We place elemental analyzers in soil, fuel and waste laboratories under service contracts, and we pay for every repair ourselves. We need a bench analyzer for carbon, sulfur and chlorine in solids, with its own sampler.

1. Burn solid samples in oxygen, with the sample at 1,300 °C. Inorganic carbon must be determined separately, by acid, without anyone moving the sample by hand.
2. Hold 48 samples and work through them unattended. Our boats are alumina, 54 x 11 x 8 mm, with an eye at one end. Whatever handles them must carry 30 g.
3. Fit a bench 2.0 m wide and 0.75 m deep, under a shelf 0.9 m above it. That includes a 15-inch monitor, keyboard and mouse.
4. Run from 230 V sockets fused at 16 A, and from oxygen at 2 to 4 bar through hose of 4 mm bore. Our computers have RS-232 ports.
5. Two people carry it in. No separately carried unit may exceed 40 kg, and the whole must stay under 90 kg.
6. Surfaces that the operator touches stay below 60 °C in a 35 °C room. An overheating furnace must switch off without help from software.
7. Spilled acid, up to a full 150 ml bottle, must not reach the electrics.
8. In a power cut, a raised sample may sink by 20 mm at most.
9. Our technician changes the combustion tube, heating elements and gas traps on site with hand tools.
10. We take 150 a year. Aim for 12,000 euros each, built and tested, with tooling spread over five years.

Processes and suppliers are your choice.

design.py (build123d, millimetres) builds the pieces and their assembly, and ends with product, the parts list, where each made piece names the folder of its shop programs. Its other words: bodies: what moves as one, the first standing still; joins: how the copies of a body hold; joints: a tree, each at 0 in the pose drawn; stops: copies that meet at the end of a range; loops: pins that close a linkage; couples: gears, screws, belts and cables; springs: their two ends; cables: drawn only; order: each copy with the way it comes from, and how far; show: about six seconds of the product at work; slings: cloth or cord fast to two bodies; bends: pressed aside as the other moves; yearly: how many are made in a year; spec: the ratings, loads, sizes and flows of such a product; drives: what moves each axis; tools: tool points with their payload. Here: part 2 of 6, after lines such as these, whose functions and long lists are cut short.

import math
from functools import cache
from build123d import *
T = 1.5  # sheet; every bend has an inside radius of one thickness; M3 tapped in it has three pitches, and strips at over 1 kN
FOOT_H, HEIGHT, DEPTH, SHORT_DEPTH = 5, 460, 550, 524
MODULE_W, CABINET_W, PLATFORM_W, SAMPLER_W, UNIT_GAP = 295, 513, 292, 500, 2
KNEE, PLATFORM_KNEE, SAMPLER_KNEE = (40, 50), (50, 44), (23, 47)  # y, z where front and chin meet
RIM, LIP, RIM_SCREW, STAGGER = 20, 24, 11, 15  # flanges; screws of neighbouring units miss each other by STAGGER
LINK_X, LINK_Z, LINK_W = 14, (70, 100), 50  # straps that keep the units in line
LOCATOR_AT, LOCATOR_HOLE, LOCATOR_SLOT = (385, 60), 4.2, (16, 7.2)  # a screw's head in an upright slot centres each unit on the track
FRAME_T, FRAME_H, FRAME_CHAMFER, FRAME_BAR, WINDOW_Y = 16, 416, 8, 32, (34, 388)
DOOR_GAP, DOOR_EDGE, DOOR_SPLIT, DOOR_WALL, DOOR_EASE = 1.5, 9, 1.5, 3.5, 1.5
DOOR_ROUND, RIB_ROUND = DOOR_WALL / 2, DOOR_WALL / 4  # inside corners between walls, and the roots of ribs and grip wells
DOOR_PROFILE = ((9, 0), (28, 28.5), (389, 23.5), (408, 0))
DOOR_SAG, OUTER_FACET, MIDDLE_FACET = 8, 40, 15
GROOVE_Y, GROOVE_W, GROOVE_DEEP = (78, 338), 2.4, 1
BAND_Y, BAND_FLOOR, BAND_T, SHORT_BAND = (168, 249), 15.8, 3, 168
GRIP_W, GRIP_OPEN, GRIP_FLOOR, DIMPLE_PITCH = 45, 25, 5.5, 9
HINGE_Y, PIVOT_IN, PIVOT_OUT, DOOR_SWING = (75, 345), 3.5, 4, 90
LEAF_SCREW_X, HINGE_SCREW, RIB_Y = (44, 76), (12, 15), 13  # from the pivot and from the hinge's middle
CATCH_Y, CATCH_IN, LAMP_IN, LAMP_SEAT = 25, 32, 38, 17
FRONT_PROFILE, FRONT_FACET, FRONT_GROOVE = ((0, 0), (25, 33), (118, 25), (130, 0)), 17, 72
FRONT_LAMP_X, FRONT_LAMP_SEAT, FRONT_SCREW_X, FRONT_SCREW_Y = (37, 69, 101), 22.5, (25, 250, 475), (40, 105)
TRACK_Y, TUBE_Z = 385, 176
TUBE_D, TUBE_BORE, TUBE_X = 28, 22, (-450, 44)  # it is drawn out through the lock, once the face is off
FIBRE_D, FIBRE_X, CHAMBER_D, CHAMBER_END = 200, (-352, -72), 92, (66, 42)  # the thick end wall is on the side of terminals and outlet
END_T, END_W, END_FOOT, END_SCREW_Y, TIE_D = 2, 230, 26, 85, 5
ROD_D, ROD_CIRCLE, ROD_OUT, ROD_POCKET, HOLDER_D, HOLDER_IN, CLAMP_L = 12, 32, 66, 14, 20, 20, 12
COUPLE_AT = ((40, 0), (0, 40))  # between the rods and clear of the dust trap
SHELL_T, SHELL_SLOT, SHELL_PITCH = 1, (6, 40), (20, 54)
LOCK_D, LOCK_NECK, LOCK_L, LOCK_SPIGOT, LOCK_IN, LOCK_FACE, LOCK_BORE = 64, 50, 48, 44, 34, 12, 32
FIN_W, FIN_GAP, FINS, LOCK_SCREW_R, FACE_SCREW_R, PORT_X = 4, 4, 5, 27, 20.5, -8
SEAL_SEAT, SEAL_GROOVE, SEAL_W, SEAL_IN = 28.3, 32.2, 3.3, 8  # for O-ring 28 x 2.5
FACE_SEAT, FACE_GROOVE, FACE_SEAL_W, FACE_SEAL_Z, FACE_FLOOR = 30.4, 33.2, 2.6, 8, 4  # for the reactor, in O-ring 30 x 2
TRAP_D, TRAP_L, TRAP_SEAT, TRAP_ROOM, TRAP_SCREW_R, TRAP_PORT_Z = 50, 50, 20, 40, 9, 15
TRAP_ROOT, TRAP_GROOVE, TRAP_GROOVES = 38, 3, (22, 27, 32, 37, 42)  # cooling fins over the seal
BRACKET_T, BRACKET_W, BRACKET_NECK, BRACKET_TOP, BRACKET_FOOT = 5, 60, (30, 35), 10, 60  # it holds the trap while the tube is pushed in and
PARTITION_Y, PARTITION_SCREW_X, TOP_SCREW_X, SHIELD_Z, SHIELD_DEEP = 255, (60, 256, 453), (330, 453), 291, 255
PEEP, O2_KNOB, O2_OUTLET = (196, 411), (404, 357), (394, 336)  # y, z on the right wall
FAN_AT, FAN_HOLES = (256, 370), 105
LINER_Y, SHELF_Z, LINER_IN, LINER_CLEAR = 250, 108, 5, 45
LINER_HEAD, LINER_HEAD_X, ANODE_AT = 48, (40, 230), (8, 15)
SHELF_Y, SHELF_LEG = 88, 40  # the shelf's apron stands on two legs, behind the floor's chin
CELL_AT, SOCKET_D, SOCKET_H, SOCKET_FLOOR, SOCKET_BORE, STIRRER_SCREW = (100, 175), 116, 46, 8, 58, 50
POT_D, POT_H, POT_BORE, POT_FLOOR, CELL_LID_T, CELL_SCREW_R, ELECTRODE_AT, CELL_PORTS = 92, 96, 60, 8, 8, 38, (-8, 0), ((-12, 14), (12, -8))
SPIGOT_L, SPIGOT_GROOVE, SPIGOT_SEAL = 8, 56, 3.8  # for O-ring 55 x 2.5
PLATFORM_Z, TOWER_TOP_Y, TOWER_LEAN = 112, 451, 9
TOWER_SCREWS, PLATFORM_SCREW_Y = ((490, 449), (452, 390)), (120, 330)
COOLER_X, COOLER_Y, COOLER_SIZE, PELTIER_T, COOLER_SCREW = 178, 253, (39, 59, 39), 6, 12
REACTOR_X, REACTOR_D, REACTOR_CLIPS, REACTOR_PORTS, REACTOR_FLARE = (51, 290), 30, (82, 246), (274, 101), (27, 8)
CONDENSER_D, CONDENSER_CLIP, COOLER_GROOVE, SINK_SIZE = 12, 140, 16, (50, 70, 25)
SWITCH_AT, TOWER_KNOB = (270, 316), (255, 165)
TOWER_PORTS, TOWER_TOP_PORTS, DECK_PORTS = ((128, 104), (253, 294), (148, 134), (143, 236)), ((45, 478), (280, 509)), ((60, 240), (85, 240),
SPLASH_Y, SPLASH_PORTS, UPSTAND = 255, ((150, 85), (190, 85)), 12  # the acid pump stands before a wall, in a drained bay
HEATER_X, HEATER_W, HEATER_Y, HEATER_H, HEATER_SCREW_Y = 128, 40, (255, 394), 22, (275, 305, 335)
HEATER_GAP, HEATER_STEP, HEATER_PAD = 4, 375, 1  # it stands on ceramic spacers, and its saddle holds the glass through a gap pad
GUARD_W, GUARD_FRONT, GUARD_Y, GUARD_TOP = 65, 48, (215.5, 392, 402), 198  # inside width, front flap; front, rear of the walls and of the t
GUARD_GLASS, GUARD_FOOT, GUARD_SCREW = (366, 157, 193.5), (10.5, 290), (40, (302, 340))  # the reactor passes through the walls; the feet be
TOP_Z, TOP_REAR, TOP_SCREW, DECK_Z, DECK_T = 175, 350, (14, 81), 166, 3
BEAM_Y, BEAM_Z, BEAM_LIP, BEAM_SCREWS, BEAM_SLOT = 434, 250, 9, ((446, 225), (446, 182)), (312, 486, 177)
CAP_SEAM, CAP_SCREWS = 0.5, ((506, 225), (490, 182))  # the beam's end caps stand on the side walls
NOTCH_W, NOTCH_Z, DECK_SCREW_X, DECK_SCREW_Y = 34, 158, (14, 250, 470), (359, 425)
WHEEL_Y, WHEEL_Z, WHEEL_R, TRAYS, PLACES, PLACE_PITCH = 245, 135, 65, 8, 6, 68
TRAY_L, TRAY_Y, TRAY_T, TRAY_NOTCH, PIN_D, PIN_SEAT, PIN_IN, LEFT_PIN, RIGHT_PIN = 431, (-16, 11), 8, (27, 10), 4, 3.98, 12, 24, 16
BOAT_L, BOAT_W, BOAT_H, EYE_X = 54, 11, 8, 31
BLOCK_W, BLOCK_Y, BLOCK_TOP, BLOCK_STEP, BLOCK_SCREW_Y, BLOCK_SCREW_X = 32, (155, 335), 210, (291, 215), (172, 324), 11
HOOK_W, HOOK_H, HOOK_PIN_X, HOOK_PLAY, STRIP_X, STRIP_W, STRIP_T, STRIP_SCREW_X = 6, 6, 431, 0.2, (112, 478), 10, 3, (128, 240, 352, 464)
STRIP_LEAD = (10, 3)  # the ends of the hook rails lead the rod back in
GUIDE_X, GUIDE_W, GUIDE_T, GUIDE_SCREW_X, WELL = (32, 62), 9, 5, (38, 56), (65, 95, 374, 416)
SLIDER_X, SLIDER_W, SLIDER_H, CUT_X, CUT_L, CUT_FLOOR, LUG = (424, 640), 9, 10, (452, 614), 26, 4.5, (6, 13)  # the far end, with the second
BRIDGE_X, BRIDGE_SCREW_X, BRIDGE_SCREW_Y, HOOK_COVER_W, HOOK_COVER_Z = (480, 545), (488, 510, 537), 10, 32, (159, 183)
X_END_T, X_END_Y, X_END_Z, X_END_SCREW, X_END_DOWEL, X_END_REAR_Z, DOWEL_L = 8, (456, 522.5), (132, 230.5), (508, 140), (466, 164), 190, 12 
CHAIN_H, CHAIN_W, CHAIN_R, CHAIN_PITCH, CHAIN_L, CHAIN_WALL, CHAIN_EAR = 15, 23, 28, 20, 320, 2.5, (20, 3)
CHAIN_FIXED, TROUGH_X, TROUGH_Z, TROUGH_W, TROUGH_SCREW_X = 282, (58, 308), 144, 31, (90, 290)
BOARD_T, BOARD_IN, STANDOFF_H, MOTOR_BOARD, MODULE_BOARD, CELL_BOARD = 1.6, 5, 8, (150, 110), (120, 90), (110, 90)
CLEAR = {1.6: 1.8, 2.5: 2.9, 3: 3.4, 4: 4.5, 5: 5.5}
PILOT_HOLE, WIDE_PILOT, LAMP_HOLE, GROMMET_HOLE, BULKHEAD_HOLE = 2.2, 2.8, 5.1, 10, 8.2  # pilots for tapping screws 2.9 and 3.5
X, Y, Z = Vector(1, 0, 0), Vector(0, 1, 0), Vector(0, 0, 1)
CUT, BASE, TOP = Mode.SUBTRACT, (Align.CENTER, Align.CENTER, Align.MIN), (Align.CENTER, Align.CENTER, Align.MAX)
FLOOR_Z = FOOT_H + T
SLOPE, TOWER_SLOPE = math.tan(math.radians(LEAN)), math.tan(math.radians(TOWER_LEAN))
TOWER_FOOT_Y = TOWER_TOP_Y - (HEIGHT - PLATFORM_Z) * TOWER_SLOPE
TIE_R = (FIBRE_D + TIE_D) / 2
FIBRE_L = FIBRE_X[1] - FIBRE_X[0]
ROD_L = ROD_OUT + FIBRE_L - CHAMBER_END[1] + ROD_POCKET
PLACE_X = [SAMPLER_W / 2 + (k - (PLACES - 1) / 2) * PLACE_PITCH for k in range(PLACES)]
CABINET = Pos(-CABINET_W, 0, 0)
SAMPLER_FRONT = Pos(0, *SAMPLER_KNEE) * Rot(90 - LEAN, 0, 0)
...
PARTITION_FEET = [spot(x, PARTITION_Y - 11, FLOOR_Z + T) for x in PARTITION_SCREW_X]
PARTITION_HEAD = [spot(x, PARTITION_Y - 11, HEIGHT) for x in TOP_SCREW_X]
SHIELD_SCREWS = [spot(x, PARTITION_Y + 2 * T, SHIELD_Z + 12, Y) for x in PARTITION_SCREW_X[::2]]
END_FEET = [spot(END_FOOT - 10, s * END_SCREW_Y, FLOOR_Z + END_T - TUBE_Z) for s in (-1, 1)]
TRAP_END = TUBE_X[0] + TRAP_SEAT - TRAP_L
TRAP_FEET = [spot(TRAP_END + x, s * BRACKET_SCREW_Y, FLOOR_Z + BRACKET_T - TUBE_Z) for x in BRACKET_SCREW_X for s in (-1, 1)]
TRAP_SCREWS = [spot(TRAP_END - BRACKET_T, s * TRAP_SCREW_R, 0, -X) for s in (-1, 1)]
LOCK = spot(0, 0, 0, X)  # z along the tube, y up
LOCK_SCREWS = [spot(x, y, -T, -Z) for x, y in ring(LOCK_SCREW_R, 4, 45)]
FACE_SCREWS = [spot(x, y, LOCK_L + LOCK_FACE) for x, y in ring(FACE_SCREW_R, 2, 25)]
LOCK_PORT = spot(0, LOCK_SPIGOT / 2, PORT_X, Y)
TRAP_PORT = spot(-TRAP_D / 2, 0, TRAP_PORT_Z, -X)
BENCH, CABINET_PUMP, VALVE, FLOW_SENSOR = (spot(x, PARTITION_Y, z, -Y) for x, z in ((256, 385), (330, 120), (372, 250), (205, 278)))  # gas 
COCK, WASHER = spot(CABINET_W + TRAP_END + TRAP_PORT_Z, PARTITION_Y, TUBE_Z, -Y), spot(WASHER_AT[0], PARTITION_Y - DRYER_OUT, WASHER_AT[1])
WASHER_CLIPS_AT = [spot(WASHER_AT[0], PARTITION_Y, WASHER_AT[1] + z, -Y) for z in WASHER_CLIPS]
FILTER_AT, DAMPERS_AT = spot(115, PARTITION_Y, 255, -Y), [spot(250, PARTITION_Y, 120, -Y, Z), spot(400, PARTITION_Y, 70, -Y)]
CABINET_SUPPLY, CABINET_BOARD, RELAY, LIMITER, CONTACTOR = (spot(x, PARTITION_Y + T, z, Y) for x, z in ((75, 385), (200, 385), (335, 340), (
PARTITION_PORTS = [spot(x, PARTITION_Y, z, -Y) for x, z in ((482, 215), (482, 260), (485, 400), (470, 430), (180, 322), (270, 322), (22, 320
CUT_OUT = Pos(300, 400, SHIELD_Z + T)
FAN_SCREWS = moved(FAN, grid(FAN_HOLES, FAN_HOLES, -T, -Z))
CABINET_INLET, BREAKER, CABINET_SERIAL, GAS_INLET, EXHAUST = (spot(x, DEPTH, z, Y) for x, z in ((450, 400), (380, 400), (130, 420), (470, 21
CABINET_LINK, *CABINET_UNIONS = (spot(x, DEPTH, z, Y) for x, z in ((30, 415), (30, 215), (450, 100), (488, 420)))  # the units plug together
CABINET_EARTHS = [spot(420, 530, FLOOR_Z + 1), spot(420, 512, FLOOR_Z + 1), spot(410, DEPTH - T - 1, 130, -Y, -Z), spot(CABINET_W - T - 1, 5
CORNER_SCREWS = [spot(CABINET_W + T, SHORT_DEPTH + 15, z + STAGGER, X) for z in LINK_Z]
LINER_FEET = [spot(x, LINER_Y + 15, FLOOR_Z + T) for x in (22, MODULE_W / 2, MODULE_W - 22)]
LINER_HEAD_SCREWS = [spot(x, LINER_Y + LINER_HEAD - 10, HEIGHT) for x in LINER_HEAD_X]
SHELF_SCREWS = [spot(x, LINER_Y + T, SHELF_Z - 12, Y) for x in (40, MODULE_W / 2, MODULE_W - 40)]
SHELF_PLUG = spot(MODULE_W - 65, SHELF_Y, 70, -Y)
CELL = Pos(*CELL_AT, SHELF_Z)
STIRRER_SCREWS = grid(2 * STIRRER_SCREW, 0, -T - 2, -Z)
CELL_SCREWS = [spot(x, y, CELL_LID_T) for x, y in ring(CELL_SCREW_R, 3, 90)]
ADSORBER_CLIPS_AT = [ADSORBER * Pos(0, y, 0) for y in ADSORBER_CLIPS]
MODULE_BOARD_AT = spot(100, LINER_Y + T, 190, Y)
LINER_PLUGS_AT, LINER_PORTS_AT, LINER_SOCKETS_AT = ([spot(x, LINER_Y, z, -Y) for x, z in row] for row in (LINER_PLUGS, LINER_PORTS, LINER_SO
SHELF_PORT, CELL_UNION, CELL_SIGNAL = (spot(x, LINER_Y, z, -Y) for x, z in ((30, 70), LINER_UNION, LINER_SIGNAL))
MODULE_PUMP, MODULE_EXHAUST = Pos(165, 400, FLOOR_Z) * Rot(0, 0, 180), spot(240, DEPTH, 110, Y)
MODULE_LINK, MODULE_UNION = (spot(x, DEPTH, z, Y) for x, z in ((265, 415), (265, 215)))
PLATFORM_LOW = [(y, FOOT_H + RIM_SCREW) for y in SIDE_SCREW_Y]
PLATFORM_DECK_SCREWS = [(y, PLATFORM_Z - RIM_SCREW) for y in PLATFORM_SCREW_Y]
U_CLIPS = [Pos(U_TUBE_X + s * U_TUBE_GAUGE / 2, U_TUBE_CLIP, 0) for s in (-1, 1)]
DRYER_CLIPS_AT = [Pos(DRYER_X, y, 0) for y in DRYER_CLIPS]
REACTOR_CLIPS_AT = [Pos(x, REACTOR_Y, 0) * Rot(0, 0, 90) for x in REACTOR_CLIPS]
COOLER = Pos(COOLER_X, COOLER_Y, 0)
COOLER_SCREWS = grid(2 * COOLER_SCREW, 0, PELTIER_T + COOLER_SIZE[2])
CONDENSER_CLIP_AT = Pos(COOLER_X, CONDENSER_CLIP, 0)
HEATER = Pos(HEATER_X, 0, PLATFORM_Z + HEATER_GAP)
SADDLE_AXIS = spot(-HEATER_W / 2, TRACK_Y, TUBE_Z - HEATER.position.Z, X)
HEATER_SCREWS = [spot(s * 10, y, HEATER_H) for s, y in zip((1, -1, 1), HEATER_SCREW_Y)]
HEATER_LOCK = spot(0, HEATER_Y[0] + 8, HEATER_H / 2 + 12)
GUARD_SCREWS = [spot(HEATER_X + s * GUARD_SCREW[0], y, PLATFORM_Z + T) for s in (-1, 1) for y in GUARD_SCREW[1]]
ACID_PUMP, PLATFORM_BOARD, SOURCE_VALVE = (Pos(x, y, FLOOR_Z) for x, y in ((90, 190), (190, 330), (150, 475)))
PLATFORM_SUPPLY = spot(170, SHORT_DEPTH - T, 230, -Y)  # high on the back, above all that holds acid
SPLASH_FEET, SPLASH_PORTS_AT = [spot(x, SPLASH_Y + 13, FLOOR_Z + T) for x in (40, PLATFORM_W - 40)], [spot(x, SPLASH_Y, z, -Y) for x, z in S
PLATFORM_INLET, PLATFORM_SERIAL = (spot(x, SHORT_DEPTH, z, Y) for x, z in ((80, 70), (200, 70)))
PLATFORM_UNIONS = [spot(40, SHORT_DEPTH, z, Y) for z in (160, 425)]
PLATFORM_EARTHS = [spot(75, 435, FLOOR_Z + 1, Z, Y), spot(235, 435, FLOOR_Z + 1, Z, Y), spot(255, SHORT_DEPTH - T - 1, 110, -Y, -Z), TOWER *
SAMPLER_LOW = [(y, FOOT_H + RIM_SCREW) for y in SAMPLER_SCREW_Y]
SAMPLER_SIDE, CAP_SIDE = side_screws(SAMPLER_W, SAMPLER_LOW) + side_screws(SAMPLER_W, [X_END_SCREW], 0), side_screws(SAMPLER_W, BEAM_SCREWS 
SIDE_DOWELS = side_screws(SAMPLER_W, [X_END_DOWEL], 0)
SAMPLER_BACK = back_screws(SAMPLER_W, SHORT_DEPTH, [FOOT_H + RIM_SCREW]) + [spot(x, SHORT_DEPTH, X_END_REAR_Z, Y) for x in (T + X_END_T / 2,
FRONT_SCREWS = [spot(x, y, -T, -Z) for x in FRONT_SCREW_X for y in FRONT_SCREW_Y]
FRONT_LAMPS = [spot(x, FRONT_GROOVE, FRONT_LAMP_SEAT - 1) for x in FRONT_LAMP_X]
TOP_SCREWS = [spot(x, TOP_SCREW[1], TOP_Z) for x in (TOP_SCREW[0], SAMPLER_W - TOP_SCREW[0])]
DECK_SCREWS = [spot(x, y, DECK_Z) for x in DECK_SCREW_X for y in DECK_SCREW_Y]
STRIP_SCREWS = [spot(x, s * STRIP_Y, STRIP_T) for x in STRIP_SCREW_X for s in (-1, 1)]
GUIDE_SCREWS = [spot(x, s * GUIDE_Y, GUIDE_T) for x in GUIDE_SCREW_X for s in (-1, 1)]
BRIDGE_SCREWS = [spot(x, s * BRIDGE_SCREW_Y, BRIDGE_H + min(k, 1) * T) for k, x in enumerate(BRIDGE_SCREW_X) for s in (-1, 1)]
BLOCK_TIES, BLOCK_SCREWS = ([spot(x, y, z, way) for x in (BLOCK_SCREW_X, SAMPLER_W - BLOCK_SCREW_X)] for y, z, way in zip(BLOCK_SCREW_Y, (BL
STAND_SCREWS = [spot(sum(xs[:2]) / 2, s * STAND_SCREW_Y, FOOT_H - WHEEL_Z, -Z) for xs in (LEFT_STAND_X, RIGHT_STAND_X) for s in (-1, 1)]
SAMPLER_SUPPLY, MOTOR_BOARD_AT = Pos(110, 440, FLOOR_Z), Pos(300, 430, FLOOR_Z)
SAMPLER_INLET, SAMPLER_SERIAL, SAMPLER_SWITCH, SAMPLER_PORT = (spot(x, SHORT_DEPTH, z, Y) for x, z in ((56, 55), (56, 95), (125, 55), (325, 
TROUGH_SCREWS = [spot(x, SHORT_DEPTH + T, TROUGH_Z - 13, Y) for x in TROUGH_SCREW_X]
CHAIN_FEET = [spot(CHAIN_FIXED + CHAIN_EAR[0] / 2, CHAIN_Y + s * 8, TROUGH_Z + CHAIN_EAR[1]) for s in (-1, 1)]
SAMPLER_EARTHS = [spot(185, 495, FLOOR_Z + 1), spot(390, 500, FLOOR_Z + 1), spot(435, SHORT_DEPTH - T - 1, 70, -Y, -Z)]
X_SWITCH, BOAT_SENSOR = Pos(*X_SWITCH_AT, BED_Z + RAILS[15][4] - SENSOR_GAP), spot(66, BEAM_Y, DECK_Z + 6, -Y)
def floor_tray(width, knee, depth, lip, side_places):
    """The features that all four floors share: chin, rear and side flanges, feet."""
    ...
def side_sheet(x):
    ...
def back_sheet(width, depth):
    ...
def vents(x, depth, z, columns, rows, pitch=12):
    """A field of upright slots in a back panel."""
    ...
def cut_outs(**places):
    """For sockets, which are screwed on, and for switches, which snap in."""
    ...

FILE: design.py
@cache
def make_left_panel():
    with BuildPart() as panel:
        side_sheet(0)
        holes(left_of(LOW_SIDE + HIGH_SIDE), CLEAR[3], T)
    return panel.part


def make_module_right_panel():
    with BuildPart() as panel:
        side_sheet(-T)
        holes(right_of(0, LOW_SIDE + HIGH_SIDE), CLEAR[3], T)
    return panel.part


def make_lock_panel():
    """The cabinet's right wall."""
    with BuildPart() as panel:
        side_sheet(-T)
        holes(right_of(0, LOW_SIDE + HIGH_SIDE), CLEAR[3], T)
        holes([FURNACE * LOCK], LOCK_SPIGOT + 0.4, T)
        holes(moved(FURNACE * LOCK, LOCK_SCREWS), CLEAR[3], T)
        holes(right_of(0, [PEEP]), 16, T)
        holes(right_of(0, [O2_KNOB, O2_OUTLET]), BULKHEAD_HOLE, T)
        holes(moved(CABINET, CORNER_SCREWS), 3, 2 * T)
        holes(right_of(0, [LOCATOR_AT]), LOCATOR_HOLE, T)
        holes(moved(CABINET, CABINET_EARTHS[3:]), CLEAR[4], 4)
    return panel.part


def make_module_back():
    with BuildPart() as back:
        back_sheet(MODULE_W, DEPTH)
        holes(link_screws(MODULE_W - LINK_X, DEPTH), 3, 2 * T)
        holes([MODULE_LINK, MODULE_UNION, MODULE_EXHAUST], BULKHEAD_HOLE, T)
        vents(MODULE_W / 2, DEPTH, 80, 11, 2)
    return back.part


def make_cabinet_back():
    with BuildPart() as back:
        back_sheet(CABINET_W, DEPTH)
        holes(link_screws(LINK_X, DEPTH), 3, 2 * T)
        holes([GAS_INLET, EXHAUST, CABINET_LINK, *CABINET_UNIONS], BULKHEAD_HOLE, T)
        holes(FAN_SCREWS + CABINET_EARTHS[2:3], CLEAR[4], 4)
        cut_outs(C20=CABINET_INLET, breaker=BREAKER, serial=CABINET_SERIAL)
        vents(FAN_AT[0], DEPTH, FAN_AT[1] - 25, 12, 2, 8)  # the fan blows in here, over the electrics and down round the furnace
        vents(CABINET_W / 2, DEPTH, 80, 21, 2)
    return back.part


@cache
def make_link_strap():
    with BuildPart() as strap:
        prism(Y, rectangle(-LINK_W / 2, LINK_W / 2, LINK_Z[0] - 10, LINK_Z[1] + 10, 4), 0, T)
        slots([s * Rot(0, 0, 90) for side in (-1, 1) for s in link_screws(side * (LINK_X + UNIT_GAP / 2), 0)], 8, 3.6, T)  # upright, for levelling
    return strap.part


def make_corner_strap():  # between the cabinet's right wall and the platform's back
    with BuildPart() as strap:
        folded(Z, [(0, DEPTH - 2), (0, SHORT_DEPTH), (LINK_W / 2 + 3, SHORT_DEPTH)], LINK_Z[0] - 10, LINK_Z[1] + 25)
        slots([s * Rot(0, 0, 90) for s in moved(CABINET, CORNER_SCREWS) + link_screws(UNIT_GAP + LINK_X, SHORT_DEPTH)], 8, 3.6, T)
    return strap.part




def front_frame(width, doors):
    with BuildPart() as frame:
        prism(Z, rectangle(0, width, 0, FRAME_H, FRAME_CHAMFER + 1), 0, FRAME_T)
        chamfer(frame.edges().group_by(Axis.Z)[-1], FRAME_CHAMFER)
        prism(Z, rectangle(FRAME_BAR, width - FRAME_BAR, *WINDOW_Y, 6), 0, FRAME_T, CUT)
        holes(frame_screws(width), PILOT_HOLE, T + 9.5)
        for door in doors:
            holes(moved(Pos(0, 0, FRAME_T + DOOR_GAP), hinge_screws(door)), PILOT_HOLE, 11)
            holes([Pos(catch_x(door), CATCH_Y, FRAME_T)], 8.1, 3)  # for a magnet 8 x 3
    return frame.part


def make_module_frame():
    return front_frame(MODULE_W, ["module"])


def make_cabinet_frame():
    return front_frame(CABINET_W, ["left", "right"])


def faceted(x0, x1, left, right, profile, sag, wall=0):
    """A front with four facets round a hollow or flat face, its rim on z = 0; with wall, the room inside it."""
    (y0, _), (y1, z1), (y2, z2), (y3, _) = profile
    below, high = 12, max(z1, z2) + 6
    with BuildSketch(Plane.YZ.offset(x0 - 20)) as side:
        with BuildLine():
            Polyline((y1, z1), (y0 - (y1 - y0) * below / z1, -below), (y3 + (y3 - y2) * below / z2, -below), (y2, z2))
            SagittaArc((y1, z1), (y2, z2), -sag) if sag else Line((y1, z1), (y2, z2))
        make_face()
        if wall:
            offset(amount=-wall, kind=Kind.INTERSECTION)
    lean = [math.radians(a) for a in (left, right)]
    start, end = x0 + wall / math.cos(lean[0]), x1 - wall / math.cos(lean[1])
    with BuildPart() as body:
        extrude(side.sketch, x1 - x0 + 40, X)
        prism(Y, [(start, 0), (end, 0), (end - high * math.tan(lean[1]), high), (start + high * math.tan(lean[0]), high)], y0 - 20, y3 + 20, Mode.INTERSECT)
        fillet([e for e in body.edges() if e.bounding_box().max.Z > 1], DOOR_ROUND if wall else DOOR_EASE)
    return body.part


def drafted(x0, x1, y0, y1, z, r, draft=3, mode=CUT):
    """A pocket or rib that widens from its floor at z toward the outside."""
    extrude(outline(Plane.XY.offset(z), rectangle(x0, x1, y0, y1, r)), 40, Z, taper=-draft, mode=mode)


def groove(y, floor, x0, x1):
    prism(X, [(y - GROOVE_W / 2 + 0.3, floor), (y + GROOVE_W / 2 - 0.3, floor), (y + GROOVE_W / 2 + 0.9, floor + 4), (y - GROOVE_W / 2 - 0.9, floor + 4)], x0, x1, CUT)


def face_z(profile, sag, y):
    (y1, z1), (y2, z2) = profile[1:3]
    share = (y - y1) / (y2 - y1)
    return z1 + (z2 - z1) * share - 4 * sag * share * (1 - share)


def posts(places, d, bore):
    """Bosses that hang from the wall into the room, with draft, cored down to the wall."""
    with BuildPart() as post:
        turned([(bore / 2 + 0.05, 0), (d / 2, 0), (d / 2 + 0.5, 40), (bore / 2 - 0.32, 40)])
    with Locations(*[Pos(p) for p in places]):
        add(post.part, mode=CUT)


@cache
def door_skin(door):
    _, x0, x1, left, right, side = DOORS[door]
    with BuildPart() as skin:
        add(faceted(x0, x1, left, right, DOOR_PROFILE, DOOR_SAG))
        for y in GROOVE_Y:
            groove(y, face_z(DOOR_PROFILE, DOOR_SAG, y) - GROOVE_DEEP, x0, x1)
        drafted(x0 - 5, x1 + 5 if side < 0 else band_x(door)[1] + 0.3, BAND_Y[0] - 0.3, BAND_Y[1] + 0.3, BAND_FLOOR, 0)
        if side < 0:
            drafted(x1 - GRIP_W, x1 + 20, BAND_Y[0] + 3, BAND_Y[1] - 3, GRIP_FLOOR, 6)
            fillet([e for e in skin.edges().filter_by_position(Axis.Z, GRIP_FLOOR - 0.01, GRIP_FLOOR + 0.01) if BAND_Y[0] < e.center().Y < BAND_Y[1] and e.center().X < x1 - 10], DOOR_ROUND)
    return skin.part


@cache
def door_room(door):
    _, x0, x1, left, right, side = DOORS[door]
    with BuildPart() as room:
        add(faceted(x0, x1, left, right, DOOR_PROFILE, DOOR_SAG, DOOR_WALL))
        drafted(x0 - 5, x1 + 5 if side < 0 else band_x(door)[1] + 1.5, BAND_Y[0] - 1.5, BAND_Y[1] + 1.5, BAND_FLOOR - 3.2, 2, 45)  # the wall ramps down behind the plate's seat
        fillet(room.edges(Select.NEW), DOOR_ROUND)
        for y in (hinge + s * RIB_Y for hinge in HINGE_Y for s in (-1, 1)):  # ribs take the hinges' moment across the door
            drafted(x0 - 5, x1 + 5, y - 0.9, y + 0.9, 8, 0, 1)
            fillet(room.edges(Select.NEW), RIB_ROUND)
        posts([s.position + Z * 2 for s in leaf_screws(door)] + [striker(door).position], 5.8, PILOT_HOLE)
        if side < 0:
            drafted(x1 - GRIP_W - 3, x1 + 20, BAND_Y[0], BAND_Y[1], GRIP_FLOOR - 3, 9)
            fillet(room.edges(Select.NEW), RIB_ROUND)
            posts([door_lamp(door).position + Z], 8.5, LAMP_HOLE)
            bosses([door_lamp(door)], LAMP_HOLE, 15)
    return room.part


def door_shell(door):
    with BuildPart() as shell:
        add(door_skin(door))
        add(door_room(door), mode=CUT)
    return shell.part


def make_module_door():
    return door_shell("module")


def make_left_door():
    return door_shell("left")


def make_right_door():
    return door_shell("right")


def grip_plate(door):
    """The plate that bridges the grip recess, with dimples for the thumb."""
    start, end = band_x(door)
    with BuildPart() as plate:
        prism(Z, rectangle(start, end, *BAND_Y, 1), 0, BAND_T)
        if DOORS[door][5] < 0:
            with Locations((end - 2.5 * DIMPLE_PITCH, BAND_Y[0] + 2.5 * DIMPLE_PITCH, BAND_T)):
                with GridLocations(DIMPLE_PITCH, DIMPLE_PITCH, 4, 3):
                    Cylinder(1, 0.3, align=TOP, mode=CUT)
    return plate.part


def make_module_grip_plate():
    return grip_plate("module")


def make_left_grip_plate():
    return grip_plate("left")


def make_right_door_plate():
    return grip_plate("right")


# ======================================================================== furnace cabinet, inside


def make_partition():
    top = HEIGHT - T
    with BuildPart() as wall:
        folded(X, [(PARTITION_Y - RIM, FLOOR_Z), (PARTITION_Y + T, FLOOR_Z), (PARTITION_Y + T, top), (PARTITION_Y - RIM, top)], 6, CABINET_W - 6)
        holes(PARTITION_FEET, CLEAR[3], T)
        units = ears([BENCH], "bench") + ears([CABINET_PUMP], "pump") + ears([VALVE], "valve") + ears([COCK], "cock") + ears([CABINET_SUPPLY], "supply") + ears([RELAY, LIMITER], "relay") + ears([CONTACTOR], "contactor")
        holes(PARTITION_HEAD + SHIELD_SCREWS + units + ears([FLOW_SENSOR], "flow") + moved(CABINET_BOARD, board_holes(MODULE_BOARD)) + [FILTER_AT, *DAMPERS_AT, *WASHER_CLIPS_AT], 3, 4)
        holes(PARTITION_PORTS, GROMMET_HOLE, T)
        holes([COCK], 14, T)
    return wall.part


def make_heat_shield():
    y = PARTITION_Y + T
    with BuildPart() as shield:
        folded(X, [(y, SHIELD_Z + RIM), (y, SHIELD_Z), (y + SHIELD_DEEP, SHIELD_Z), (y + SHIELD_DEEP, SHIELD_Z + 8.5)], 45, CABINET_W - 45)
        holes(SHIELD_SCREWS, CLEAR[3], T)
        holes(ears([CUT_OUT], "cut-out", 0), 3, T)
    return shield.part


@cache
def make_furnace_end():
    """x = 0 bears on the insulation; the foot points away from it. One pattern of holes serves both ends."""
    with BuildPart() as end:
        folded(Y, [(0, SHIELD_Z - TUBE_Z), (0, FLOOR_Z - TUBE_Z), (END_FOOT, FLOOR_Z - TUBE_Z)], -END_W / 2, END_W / 2, END_T)
        holes(END_FEET, CLEAR[3], END_T)
        holes([spot(END_T, 0, 0, X)], TUBE_D + 2, END_T)
        holes([spot(END_T, y, z, X) for y, z in ring(ROD_CIRCLE, 4, 45)], HOLDER_D + 0.3, END_T)
        holes([spot(END_T, y, z, X) for y, z in ring(TIE_R, 4, 45)], CLEAR[5], END_T)
        holes([spot(END_T, -y, z, X) for y, z in COUPLE_AT], 5, END_T)
    return end.part


SHELL_R = TIE_R + TIE_D / 2
SHELL_SLOTS = [(a, (k - 2) * SHELL_PITCH[1]) for a in range(SHELL_PITCH[0], 360, SHELL_PITCH[0]) for k in range(5)]  # degrees from the seam, and along
SHELL_SEAM = 1


def make_furnace_shell():
    """Rolled and slotted, round the tie rods; the axis is z and the open seam lies at +x."""
    with BuildPart() as shell:
        Cylinder(SHELL_R + SHELL_T, FIBRE_L)
        Cylinder(SHELL_R, FIBRE_L, mode=CUT)
        box(0, SHELL_R + 2, -SHELL_SEAM / 2, SHELL_SEAM / 2, -FIBRE_L, FIBRE_L, CUT)
        with Locations(*[Rot(0, 0, a) * Pos(SHELL_R, 0, z) for a, z in SHELL_SLOTS]):
            Box(6, *SHELL_SLOT, mode=CUT)
    return shell.part


def make_insulation():
    rods = [spot(x, y, -FIBRE_L / 2, -Z) for x, y in ring(ROD_CIRCLE, 4, 45)]
    with BuildPart() as fibre:
        Cylinder(FIBRE_D / 2, FIBRE_L)
        bosses([Pos(0, 0, CHAMBER_END[0] - FIBRE_L / 2)], CHAMBER_D, FIBRE_L - sum(CHAMBER_END), CUT)
        Cylinder(TUBE_D / 2 + 0.2, FIBRE_L, mode=CUT)
        holes(rods, ROD_D + 1, ROD_L - ROD_OUT)
        holes(rods, HOLDER_D, HOLDER_IN)
        holes([spot(x, y, -FIBRE_L / 2, -Z) for x, y in COUPLE_AT], 6, CHAMBER_END[0])
    return fibre.part


def pipe(d, bore, length):
    with BuildPart() as part:
        Cylinder(d / 2, length, align=BASE)
        Cylinder(bore / 2, length, align=BASE, mode=CUT)
    return part.part


def make_combustion_tube():
    return pipe(TUBE_D, TUBE_BORE, TUBE_X[1] - TUBE_X[0])


@cache
def make_heating_rod():
    """A double spiral: both terminals are at its cold end, and the other lies in a pocket of the fibre."""
    return pipe(ROD_D, 5, ROD_L)


@cache
def make_rod_holder():
    with BuildPart() as holder:
        turned([(ROD_D / 2 + 0.03, -HOLDER_IN), (HOLDER_D / 2, -HOLDER_IN), (HOLDER_D / 2, END_T), (13, END_T), (13, 6), (11, 8), (ROD_D / 2 + 0.03, 8)])
    return holder.part


@cache
def make_rod_clamp():
    """An insulated collar that presses a strap onto each metallised half of the rod's end."""
    with BuildPart() as clamp:
        Cylinder(ROD_D / 2 + 1.5, CLAMP_L, align=BASE)
        for side in (-1, 1):
            box(0, 17, side * 3, side * 6, 0, CLAMP_L)
        Cylinder(ROD_D / 2, CLAMP_L, align=BASE, mode=CUT)
    return clamp.part


@cache
def make_thermocouple():
    with BuildPart() as couple:
        turned([(0, -FIBRE_L / 2), (1.9, -FIBRE_L / 2), (1.9, -4), (2.5, -4), (2.5, 0), (5.5, 0), (5.5, 22), (2, 26), (0, 26)])
    return couple.part


def lock_profile():
    """The gas lock's outside as (radius, z), from the furnace toward the mouth."""
    fins = [c for k in range(FINS) for z in [k * (FIN_W + FIN_GAP)] for c in ((LOCK_D / 2, z), (LOCK_D / 2, z + FIN_W), (LOCK_NECK / 2, z + FIN_W), (LOCK_NECK / 2, z + FIN_W + FIN_GAP))]
    return [(LOCK_SPIGOT / 2 - 1, -LOCK_IN), (LOCK_SPIGOT / 2, 1 - LOCK_IN), (LOCK_SPIGOT / 2, 0), *fins[:-1], (LOCK_NECK / 2, LOCK_L)]


def seal_seat(mouth, way):
    """The bore that takes the tube's end, with its lead-in and O-ring groove, from mouth inward."""
    corners = [(SEAL_SEAT / 2 + 1, 0), (SEAL_SEAT / 2, 1), (SEAL_SEAT / 2, SEAL_IN - SEAL_W / 2), (SEAL_GROOVE / 2, SEAL_IN - SEAL_W / 2), (SEAL_GROOVE / 2, SEAL_IN + SEAL_W / 2), (SEAL_SEAT / 2, SEAL_IN + SEAL_W / 2), (SEAL_SEAT / 2, TRAP_SEAT + 0.5), (TUBE_BORE / 2, TRAP_SEAT + 0.5)]
    return [(r, mouth + way * z) for r, z in corners]


def lock_bore():
    """The oxygen flows along the tube, cools it, and turns round its end."""
    return [(LOCK_BORE / 2, LOCK_L), (LOCK_BORE / 2, PORT_X - 4), (SEAL_SEAT / 2, PORT_X - 8)]


def face_bore():
    r, near, far = FACE_SEAT / 2, FACE_SEAL_Z + FACE_SEAL_W / 2, FACE_SEAL_Z - FACE_SEAL_W / 2
    return [(r + 1, LOCK_FACE), (r, LOCK_FACE - 1), (r, near), (FACE_GROOVE / 2, near), (FACE_GROOVE / 2, far), (r, far), (r, FACE_FLOOR), (TUBE_BORE / 2 + 1, FACE_FLOOR), (TUBE_BORE / 2, FACE_FLOOR - 1), (TUBE_BORE / 2, 0)]


def make_gas_lock():
    with BuildPart() as lock:
        turned([*lock_profile(), *lock_bore(), *seal_seat(-LOCK_IN, 1)[-3::-1]])
        holes(LOCK_SCREWS, 3, T + FIN_W)
        tapped(FACE_SCREWS, 3, LOCK_FACE + 6)
        holes([LOCK_PORT * Pos(0, 0, 1)], 5, LOCK_SPIGOT / 2 - 8)
    return lock.part


def make_lock_face():
    """It seals round the reactor's end; behind that it has the tube's bore, so that the boat meets no step."""
    with BuildPart() as face:
        turned([(LOCK_NECK / 2, 0), (LOCK_NECK / 2, LOCK_FACE - 1), (LOCK_NECK / 2 - 1, LOCK_FACE), *face_bore()])
        countersunk(moved(Pos(0, 0, -LOCK_L), FACE_SCREWS), 3, LOCK_FACE)
    return face.part


def make_dust_trap():  # the quartz wool, which sits in the tube's end and comes out with it, is left out
    """z = 0 is the closed end."""
    r = TRAP_D / 2
    fins = [c for z in TRAP_GROOVES for c in ((r, z), (TRAP_ROOT / 2, z), (TRAP_ROOT / 2, z + TRAP_GROOVE), (r, z + TRAP_GROOVE))]
    with BuildPart() as trap:
        turned([(0, 0), (r, 0), *fins, (r, TRAP_L - 1), (r - 1, TRAP_L), *seal_seat(TRAP_L, -1), (TUBE_BORE / 2, TRAP_L - TRAP_ROOM), (0, TRAP_L - TRAP_ROOM)])
        holes([TRAP_PORT * Pos(0, 0, 1)], 5, r - 6)
        tapped(grid(2 * TRAP_SCREW_R, 0, 0, -Z), 3, 7)
    return trap.part


def make_trap_bracket():
    """Its neck is narrow, so that the rods are drawn out past it; the foot lies under the trap."""
    w, neck, low = BRACKET_W / 2, BRACKET_NECK[0] / 2, -BRACKET_NECK[1]
    with BuildPart() as bracket:
        folded(Y, [(-BRACKET_T, BRACKET_TOP), (-BRACKET_T, FLOOR_Z - TUBE_Z), (BRACKET_FOOT, FLOOR_Z - TUBE_Z)], -w, w, BRACKET_T)
        for s in (-1, 1):
            prism(X, [(s * neck, BRACKET_TOP), (s * neck, low, BRACKET_T), (s * w, low - w + neck), (s * w, BRACKET_TOP)], -BRACKET_T, 0, CUT)
        holes(moved(Pos(-TRAP_END, 0, 0), TRAP_FEET + TRAP_SCREWS), CLEAR[3], BRACKET_T)
    return bracket.part


# ======================================================================== chlorine compartment


def make_liner():
    low, high = FOOT_H + RIM + 8, HEIGHT - RIM - 4
    with BuildPart() as liner:
        folded(X, [(LINER_Y + LINER_HEAD, HEIGHT - T), (LINER_Y, HEIGHT - T), (LINER_Y, FLOOR_Z), (LINER_Y + 22, FLOOR_Z)], LINER_IN, MODULE_W - LINER_IN)
        for x, inward in ((LINER_IN, X), (MODULE_W - LINER_IN, -X)):
            flange((x, LINER_Y + T, low), (x, LINER_Y + T, high), inward, -Y, LINER_Y - KNEE[0])
        prism(X, [(0, 0), (front_y(KNEE, 0) + LINER_CLEAR, 0), (front_y(KNEE, HEIGHT) + LINER_CLEAR, HEIGHT), (0, HEIGHT)], 0, MODULE_W, CUT)
        holes(LINER_FEET + SHELF_SCREWS, CLEAR[3], T)
        holes(ADSORBER_CLIPS_AT + moved(MODULE_BOARD_AT, board_holes(CELL_BOARD)) + LINER_HEAD_SCREWS, 3, 2 * T)
        holes(LINER_PLUGS_AT + LINER_PORTS_AT + [SHELF_PORT], GROMMET_HOLE, T)
        holes([CELL_UNION, CELL_SIGNAL, *LINER_SOCKETS_AT], BULKHEAD_HOLE, T)
        vents(CELL_AT[0] + 20, LINER_Y + T, 55, 11, 1)
    return liner.part

def make_shelf():
    left, right = LINER_IN + 5, MODULE_W - LINER_IN - 5
    with BuildPart() as shelf:
        folded(X, [(LINER_Y, SHELF_Z - RIM), (LINER_Y, SHELF_Z), (SHELF_Y, SHELF_Z), (SHELF_Y, FLOOR_Z)], left, right)
        prism(Y, rectangle(left + SHELF_LEG, right - SHELF_LEG, 0, FLOOR_Z + 20, 5), SHELF_Y, SHELF_Y + T, CUT)  # the lamp's lead passes between the legs
        holes(SHELF_SCREWS, 3, 2 * T)
        holes(moved(CELL, STIRRER_SCREWS), CLEAR[3], T + 2)
        holes([CELL], 60, T)
        holes([SHELF_PLUG], GROMMET_HOLE, T)
    return shelf.part


def make_cell_socket():
    with BuildPart() as socket:
        turned([(SOCKET_BORE / 2, 0), (SOCKET_D / 2, 0), (SOCKET_D / 2, SOCKET_H - 1), (SOCKET_D / 2 - 1, SOCKET_H), (POT_D / 2 + 1.3, SOCKET_H), (POT_D / 2 + 0.3, SOCKET_H - 1), (POT_D / 2 + 0.3, SOCKET_FLOOR), (SOCKET_BORE / 2, SOCKET_FLOOR)])
        holes(STIRRER_SCREWS, PILOT_HOLE, 11)
    return socket.part


def make_cell_pot():
    with BuildPart() as pot:
        turned([(0, 0), (POT_D / 2 - 1, 0), (POT_D / 2, 1), (POT_D / 2, POT_H), (POT_BORE / 2 + 1, POT_H), (POT_BORE / 2, POT_H - 1), (POT_BORE / 2, POT_FLOOR), (0, POT_FLOOR)])
        tapped(moved(Pos(0, 0, POT_H), CELL_SCREWS), 4, CELL_LID_T + 10)
    return pot.part


def make_cell_lid():
    r, (low, high) = POT_BORE / 2 - 0.15, (s * SEAL_W / 2 - SPIGOT_SEAL for s in (-1, 1))
    with BuildPart() as lid:
        turned([(0, -SPIGOT_L), (r - 1, -SPIGOT_L), (r, 1 - SPIGOT_L), (r, low), (SPIGOT_GROOVE / 2, low), (SPIGOT_GROOVE / 2, high), (r, high), (r, 0), (POT_D / 2, 0), (POT_D / 2, CELL_LID_T - 1), (POT_D / 2 - 1, CELL_LID_T), (0, CELL_LID_T)])
        holes(CELL_SCREWS, CLEAR[4], CELL_LID_T)
        holes([Pos(*ELECTRODE_AT, CELL_LID_T)], 8, CELL_LID_T + SPIGOT_L)
        holes([Pos(*p, CELL_LID_T) for p in (*CELL_PORTS, ANODE_AT)], 6, CELL_LID_T + SPIGOT_L)
    return lid.part


# ======================================================================== inorganic-carbon platform


def make_platform_floor():
    with BuildPart() as floor:
        floor_tray(PLATFORM_W, (PLATFORM_KNEE[0] + 2, PLATFORM_KNEE[1] - 2), SHORT_DEPTH, 0, PLATFORM_LOW)
        holes(ears([ACID_PUMP], "pump") + ears([SOURCE_VALVE], "cock") + moved(PLATFORM_BOARD, board_holes(MODULE_BOARD)) + SPLASH_FEET, 3, 4)
        holes(PLATFORM_EARTHS[:2], CLEAR[4], 4)
        slots([spot(PLATFORM_W / 2 + 60 * k, SPLASH_Y - 12, FLOOR_Z) for k in (-1.5, -0.5, 0.5, 1.5)], 50, 5, T)  # a leak drains here
    return floor.part


def make_splash_wall():
    with BuildPart() as wall:
        folded(X, [(SPLASH_Y, PLATFORM_Z - 2 * T), (SPLASH_Y, FLOOR_Z), (SPLASH_Y + RIM, FLOOR_Z)], 5, PLATFORM_W - 5)
        holes(SPLASH_FEET, CLEAR[3], T)
        holes(SPLASH_PORTS_AT, GROMMET_HOLE, T)
    return wall.part


def make_platform_deck():
    """Its rear edge is turned up behind the tower's front, so that a spill stays outside.
    Acid-proof sealant fills the rear bend reliefs and runs along both side edges; the screws of heater and guard are set in it."""
    rear = TOWER_FOOT_Y + 12
    with BuildPart() as deck:
        folded(X, [(rear, PLATFORM_Z + UPSTAND), (rear, PLATFORM_Z), (front_y(PLATFORM_KNEE, PLATFORM_Z), PLATFORM_Z), PLATFORM_KNEE], T, PLATFORM_W - T)
        for x, inward in ((T, X), (PLATFORM_W - T, -X)):
            flange((x, 80, PLATFORM_Z), (x, rear - 20, PLATFORM_Z), inward, -Z, RIM)
        holes(side_screws(PLATFORM_W, PLATFORM_DECK_SCREWS), 3, 2 * T)
        holes(moved(HEATER, HEATER_SCREWS), 3, HEATER_H + HEATER_GAP + T)
        holes(GUARD_SCREWS, 3, 2 * T)
        holes([Pos(*p, PLATFORM_Z) for p in DECK_PORTS], GROMMET_HOLE, T)
    return deck.part


def tower_y(z):
    return TOWER_FOOT_Y + (z - PLATFORM_Z) * TOWER_SLOPE


def lock_relief():
    """Room for the gas lock's fins."""
    bosses([Pos(-UNIT_GAP, 0, 0) * FURNACE * LOCK], LOCK_D + 4, LOCK_L + LOCK_FACE, CUT)


TOWER_SIDE = side_screws(PLATFORM_W, TOWER_SCREWS, 0) + right_of(PLATFORM_W, [(tower_y(140) + 11, 140)])


def make_tower_front():
    back = Vector(0, 1, -TOWER_SLOPE).normalized()
    with BuildPart() as tower:
        folded(X, [(SHORT_DEPTH - T, HEIGHT - RIM), (SHORT_DEPTH - T, HEIGHT), (TOWER_TOP_Y, HEIGHT), (tower_y(PLATFORM_Z + 0.5), PLATFORM_Z + 0.5)], T, PLATFORM_W - T)
        for x, inward, low in ((T, X, 230), (PLATFORM_W - T, -X, 130)):
            flange((x, TOWER_TOP_Y + 15, HEIGHT), (x, SHORT_DEPTH - 15, HEIGHT), inward, -Z, RIM)
            flange((x, tower_y(low), low), (x, tower_y(430), 430), inward, back, RIM)
        extrude(outline(Plane(TOWER), rectangle(0, LOCK_L + LOCK_FACE, REACTOR_Y - 29, REACTOR_Y + 29)), -T, mode=CUT)  # room for the gas lock's fins
        holes(TOWER_SIDE + back_screws(PLATFORM_W, SHORT_DEPTH, [HEIGHT - RIM_SCREW]), 3, 2 * T)
        holes(moved(TOWER, [*U_CLIPS, *DRYER_CLIPS_AT, *REACTOR_CLIPS_AT, CONDENSER_CLIP_AT]), 3, T)
        holes(moved(TOWER * COOLER, grid(2 * COOLER_SCREW, 0)), CLEAR[3], T)
        holes(PLATFORM_EARTHS[3:], CLEAR[4], 4)
        holes([TOWER * Pos(*p) for p in TOWER_PORTS] + [Pos(*p, HEIGHT) for p in TOWER_TOP_PORTS], GROMMET_HOLE, T)
        holes([TOWER * Pos(*TOWER_KNOB)], BULKHEAD_HOLE, T)
        cut_outs(switch=TOWER * Pos(*SWITCH_AT))
    return tower.part


def platform_side(x):
    corners = [chin(PLATFORM_KNEE), (SHORT_DEPTH, FOOT_H), (SHORT_DEPTH, HEIGHT), (TOWER_TOP_Y, HEIGHT, 3), (TOWER_FOOT_Y, PLATFORM_Z), (front_y(PLATFORM_KNEE, PLATFORM_Z), PLATFORM_Z, 3), PLATFORM_KNEE]
    prism(X, corners, x, x + T)
    holes(side_screws(PLATFORM_W, PLATFORM_LOW + PLATFORM_DECK_SCREWS) + TOWER_SIDE, CLEAR[3], T)
    slots([spot(x + T, *LOCATOR_AT, X, Z)], *LOCATOR_SLOT, T)


def make_platform_left_side():
    with BuildPart() as side:
        platform_side(0)
        lock_relief()
    return side.part


def make_platform_right_side():
    with BuildPart() as side:
        platform_side(PLATFORM_W - T)
    return side.part


def make_platform_back():
    with BuildPart() as back:
        back_sheet(PLATFORM_W, SHORT_DEPTH)
        holes(link_screws(LINK_X, SHORT_DEPTH) + link_screws(PLATFORM_W - LINK_X, SHORT_DEPTH), 3, 2 * T)
        holes(ears([PLATFORM_SUPPLY], "supply"), 3, 4)
        holes(PLATFORM_UNIONS, BULKHEAD_HOLE, T)
        holes(PLATFORM_EARTHS[2:3], CLEAR[4], 4)
        cut_outs(C14=PLATFORM_INLET, serial=PLATFORM_SERIAL)
        vents(PLATFORM_W / 2, SHORT_DEPTH, 330, 11, 2)
        vents(PLATFORM_W / 2, SHORT_DEPTH, 150, 11, 1)  # air for the cooler's heat sink
    return back.part


def make_cooler_block():
    """Lies on the Peltier plate; its groove holds the condenser through a gap pad."""
    w, h, t = COOLER_SIZE
    with BuildPart() as block:
        prism(Z, rectangle(-w / 2, w / 2, -h / 2, h / 2, 2), PELTIER_T, PELTIER_T + t)
        box(-COOLER_GROOVE / 2, COOLER_GROOVE / 2, -h, h, 0, REACTOR_OUT, CUT)
        bosses([spot(0, -h, REACTOR_OUT, Y)], COOLER_GROOVE, 2 * h, CUT)
        holes(COOLER_SCREWS, CLEAR[3], t)
    return block.part


def make_heater_block():
    """Warms the reactor from below; a cartridge heater sits in its front end."""
    front, rear = HEATER_Y
    top = SADDLE_AXIS.position.Z - REACTOR_D / 2 + 1
    with BuildPart() as block:
        prism(X, [(front, 0), (rear, 0), (rear, top), (HEATER_STEP, top), (HEATER_STEP, HEATER_H, 8), (front, HEATER_H)], -HEATER_W / 2, HEATER_W / 2)
        bosses([SADDLE_AXIS], REACTOR_D + 2 * HEATER_PAD, HEATER_W, CUT)
        holes(HEATER_SCREWS, CLEAR[3], HEATER_H)
        holes([spot(0, front, HEATER_H / 2, -Y)], 8, 50)
        holes([HEATER_LOCK], 3, 12)
    return block.part


def make_heater_guard():
    """Keeps hands off the heater block and the glass above it; it slides in from the front, under the hoses."""
    (front, rear, end), (glass_y, low, high), (foot, foot_y) = GUARD_Y, GUARD_GLASS, GUARD_FOOT
    left, right, top = HEATER_X - GUARD_W / 2, HEATER_X + GUARD_W / 2, GUARD_TOP + T
    with BuildPart() as guard:
        folded(Y, [(left - T - foot, PLATFORM_Z), (left, PLATFORM_Z), (left, GUARD_TOP), (right, GUARD_TOP), (right, PLATFORM_Z), (right + T + foot, PLATFORM_Z)], front, end)
        flange((HEATER_X - GUARD_FRONT / 2, front, top), (HEATER_X + GUARD_FRONT / 2, front, top), Y, -Z, top - PLATFORM_Z - 3 * T)
        box(0, PLATFORM_W, 0, foot_y, 0, PLATFORM_Z + 3 * T, CUT)  # air comes in below
        box(0, PLATFORM_W, glass_y, end + 1, low, high, CUT)  # the reactor
        box(0, PLATFORM_W, rear, end + 1, 0, low + 1, CUT)  # the tower's foot
        box(0, HEATER_X - 13, glass_y + 4, end + 1, high - 1, HEIGHT, CUT)  # the acid neck and its cap
        box(right - 1, right + 2 * T, 0, front + 12, 0, PLATFORM_Z + 26, CUT)  # the heater's leads
        slots([spot(HEATER_X, front + 24 + 12 * k, top) for k in range(10)], 40, 5, T)
        holes(GUARD_SCREWS, CLEAR[3], T)
    return guard.part


# ======================================================================== sampler: housing


def make_sampler_floor():
    with BuildPart() as floor:
        floor_tray(SAMPLER_W, SAMPLER_KNEE, SHORT_DEPTH, 122, SAMPLER_LOW)
        holes(moved(SAMPLER_FRONT, FRONT_SCREWS), 4.2, T)
        holes(moved(Pos(0, WHEEL_Y, WHEEL_Z), STAND_SCREWS), CLEAR[3], T)
        holes([SAMPLER_FRONT * Pos(FRONT_LAMP_X[1], FRONT_GROOVE)], GROMMET_HOLE, T)
        holes(ears([SAMPLER_SUPPLY], "supply") + moved(MOTOR_BOARD_AT, board_holes(MOTOR_BOARD)), 3, 4)
        holes(SAMPLER_EARTHS[:2], CLEAR[4], 4)
    return floor.part


def sampler_side(x, inward):
    top, notch = TOP_Z - T, (TRACK_Y - NOTCH_W / 2, TRACK_Y + NOTCH_W / 2)
    with BuildPart() as side:
        corners = [chin(SAMPLER_KNEE), (SHORT_DEPTH, FOOT_H), (SHORT_DEPTH, top), (notch[1], top), (notch[1], NOTCH_Z, 2), (notch[0], NOTCH_Z, 2), (notch[0], top), (front_y(SAMPLER_KNEE, top), top), SAMPLER_KNEE]
        prism(X, corners, *sorted((x, x + inward.X * T)))
        flange((x, 62, top), (x, BLOCK_SCREW_Y[0] + 6, top), -Z, inward, 24)
        holes(SAMPLER_SIDE, CLEAR[3], T)
        holes(SIDE_DOWELS, PIN_D + 0.1, T)
        holes(TOP_SCREWS + BLOCK_TIES, 3, BLOCK_TOP - TOP_Z + 2 * T)
        holes(left_of([LOCATOR_AT], 0), LOCATOR_HOLE, T)
    return side.part


def make_sampler_left_side():
    return sampler_side(0, X)


def make_sampler_right_side():
    return sampler_side(SAMPLER_W, -X)


@cache
def make_beam_cap():
    with BuildPart() as cap:
        box(0, T, BEAM_Y, SHORT_DEPTH, TOP_Z - T + CAP_SEAM, BEAM_Z)
        holes(CAP_SIDE, CLEAR[3], T)
    return cap.part


def make_sampler_back():
    with BuildPart() as back:
        folded(X, [(SHORT_DEPTH, FOOT_H), (SHORT_DEPTH, BEAM_Z), (SHORT_DEPTH - BEAM_LIP, BEAM_Z)], T + 0.2, SAMPLER_W - T - 0.2)
        holes(SAMPLER_BACK, CLEAR[3], T)
        holes(link_screws(LINK_X, SHORT_DEPTH) + TROUGH_SCREWS, 3, 2 * T)
        holes([SAMPLER_PORT], 14, T)
        holes(SAMPLER_EARTHS[2:], CLEAR[4], 4)
        cut_outs(C14=SAMPLER_INLET, switch=SAMPLER_SWITCH, serial=SAMPLER_SERIAL)
        vents(225, SHORT_DEPTH, 80, 8, 1)
    return back.part


def make_chain_trough():
    y, z = SHORT_DEPTH, TROUGH_Z
    with BuildPart() as trough:
        folded(X, [(y + TROUGH_W - T, z + 12), (y + TROUGH_W - T, z), (y, z), (y, z - RIM)], *TROUGH_X)
        holes(TROUGH_SCREWS, CLEAR[3], T)
        holes(CHAIN_FEET, 3, CHAIN_EAR[1] + T)
    return trough.part


def make_sampler_top():
    ledge = DECK_Z - DECK_T
    inner, outer = 1 + BLOCK_W, 15
    with BuildPart() as top:
        folded(X, [(TOP_REAR + 17, ledge), (TOP_REAR, ledge), (TOP_REAR, TOP_Z), (front_y(SAMPLER_KNEE, TOP_Z), TOP_Z)], 0, SAMPLER_W)
        for x in (0, SAMPLER_W - 2):
            box(x, x + 2, TOP_REAR - 5, TOP_REAR + 20, 0, TOP_Z, CUT)
        prism(Z, rectangle(inner, SAMPLER_W - inner, BLOCK_Y[0] + 10, BLOCK_Y[1], 2), ledge + 5, TOP_Z, CUT)
        prism(Z, rectangle(outer, SAMPLER_W - outer, WHEEL_Y - 64, WHEEL_Y + 64, 2), ledge + 5, TOP_Z, CUT)
        holes(TOP_SCREWS + BLOCK_SCREWS + BLOCK_TIES, CLEAR[3], BLOCK_TOP - TOP_Z + T)
        holes(DECK_SCREWS, 3, DECK_T + T)
    return top.part


def make_beam_wall():
    ledge = DECK_Z - DECK_T
    with BuildPart() as wall:
        folded(X, [(BEAM_Y + BEAM_LIP, BEAM_Z), (BEAM_Y, BEAM_Z), (BEAM_Y, ledge), (BEAM_Y - 17, ledge)], T, SAMPLER_W - T)
        for x, inward in ((T, X), (SAMPLER_W - T, -X)):
            flange((x, BEAM_Y, ledge + 11), (x, BEAM_Y, X_END_Z[1]), inward, Y, RIM)
        holes(side_screws(SAMPLER_W, BEAM_SCREWS, 0), 3, 2 * T)
        holes(DECK_SCREWS, 3, DECK_T + T)
        holes([BOAT_SENSOR], 4, T)
        slots([spot(sum(BEAM_SLOT[:2]) / 2, BEAM_Y, BEAM_SLOT[2], -Y)], BEAM_SLOT[1] - BEAM_SLOT[0], 5, T)
    return wall.part


@cache
def sampler_front_skin():
    with BuildPart() as skin:
        add(faceted(0, SAMPLER_W, FRONT_FACET, FRONT_FACET, FRONT_PROFILE, 0))
        groove(FRONT_GROOVE, face_z(FRONT_PROFILE, 0, FRONT_GROOVE) - GROOVE_DEEP, 0, SAMPLER_W)
    return skin.part


@cache
def sampler_front_room():
    with BuildPart() as room:
        add(faceted(0, SAMPLER_W, FRONT_FACET, FRONT_FACET, FRONT_PROFILE, 0, DOOR_WALL))
        posts([s.position + Z * T for s in FRONT_SCREWS], 6.6, WIDE_PILOT)
        posts([s.position + Z for s in FRONT_LAMPS], 8.5, LAMP_HOLE)
        bosses(FRONT_LAMPS, LAMP_HOLE, 15)
    return room.part


def make_sampler_front():
    with BuildPart() as front:
        add(sampler_front_skin())
        add(sampler_front_room(), mode=CUT)
    return front.part


# ======================================================================== sampler: track and hook, drawn from the track's line on the deck


def make_deck():
    front, rear, tongue = TOP_REAR + 2 - TRACK_Y, BEAM_Y - 2 - TRACK_Y, HOOK_COVER_W / 2 - T - 0.5
    with BuildPart() as deck:
        prism(Z, [(2, front), (SAMPLER_W - 2, front), (SAMPLER_W - 2, -tongue), (SLIDER_X[1] - 2, -tongue), (SLIDER_X[1] - 2, tongue), (SAMPLER_W - 2, tongue), (SAMPLER_W - 2, rear), (2, rear)], -DECK_T, 0)
        prism(Z, rectangle(WELL[0], WELL[1], WELL[2] - TRACK_Y, WELL[3] - TRACK_Y, 2), -DECK_T, 0, CUT)  # the cradle dips through here
        countersunk(moved(Pos(0, -TRACK_Y, -DECK_Z), DECK_SCREWS), 3, DECK_T)
        holes(STRIP_SCREWS + GUIDE_SCREWS + BRIDGE_SCREWS, 3, 22)
    return deck.part


@cache
def make_hook_rail():
    (start, end), (long, wide), w = STRIP_X, STRIP_LEAD, STRIP_W / 2
    with BuildPart() as strip:
        prism(Z, [(start, wide - w, 1), (start + long, -w), (end, -w, 1.5), (end, w, 1.5), (start + long, w), (start, w - wide, 1)], 0, STRIP_T)
        countersunk([Pos(x, 0, STRIP_T) for x in STRIP_SCREW_X], 3, STRIP_T)
    return strip.part


@cache
def make_boat_guide():
    with BuildPart() as guide:
        prism(Z, rectangle(*GUIDE_X, -GUIDE_W / 2, GUIDE_W / 2, 0.5), 0, GUIDE_T)
        countersunk([Pos(x, 0, GUIDE_T) for x in GUIDE_SCREW_X], 3, GUIDE_T)
    return guide.part


def make_sliding_rod():
    """Its keel runs between the hook rails; the cradle drops into a cut-out and pushes it."""
    nose, keel = SLIDER_X[0] + 14, STRIP_T + 0.3
    with BuildPart() as rod:
        box(*SLIDER_X, -SLIDER_W / 2, SLIDER_W / 2, keel, SLIDER_H)
        box(nose - 1.5, SLIDER_X[1], -HOOK_W / 2, HOOK_W / 2, 0, keel)
        box(SLIDER_X[0], nose - 1.5, -SLIDER_W, SLIDER_W, 0, HOOK_H + 0.2, CUT)
        prism(Z, [(SLIDER_X[1] - LUG[0], -LUG[1] / 2), (SLIDER_X[1], -LUG[1] / 2), (SLIDER_X[1], LUG[1] / 2), (SLIDER_X[1] - LUG[0], LUG[1] / 2)], keel, SLIDER_H)
        fillet([e for e in rod.edges().filter_by(Axis.Z) if abs(e.center().X - SLIDER_X[1] + LUG[0]) < 0.01 and abs(abs(e.center().Y) - SLIDER_W / 2) < 0.01], 1.6)
        for x in CUT_X:
            box(x - CUT_L / 2, x + CUT_L / 2, -SLIDER_W, SLIDER_W, CUT_FLOOR, SLIDER_H, CUT)
        slots([spot(HOOK_PIN_X, 0, SLIDER_H, Z, Y)], 5, 3 + 2 * HOOK_PLAY, SLIDER_H - HOOK_H)
    return rod.part


def make_hook():
    """Both ends are ramps: it steps down 0.6 from the deck into the bores, and climbs back.
    Its nose lies 0.2 under the boat's eye and carries it over the well; its tip finds the eye within 1.9."""
    tip, nose = PLACE_X[0] + EYE_X, BOAT_H - 2.2
    with BuildPart() as hook:
        prism(Y, [(tip - 2, 2), (tip + 3, 0), (HOOK_PIN_X - 2, 0), (HOOK_PIN_X + 4, 2), (HOOK_PIN_X + 4, HOOK_H), (tip + 10, HOOK_H), (tip + 7, nose), (tip - 2, nose)], -HOOK_W / 2, HOOK_W / 2)
        bosses([Pos(tip, 0, nose)], 3.8, BOAT_H - nose)
        with Locations((tip, 0, BOAT_H)):
            Cone(1.9, 0.6, 3, align=BASE)
        bosses([Pos(HOOK_PIN_X, 0, HOOK_H)], 3, 3.5)
    return hook.part
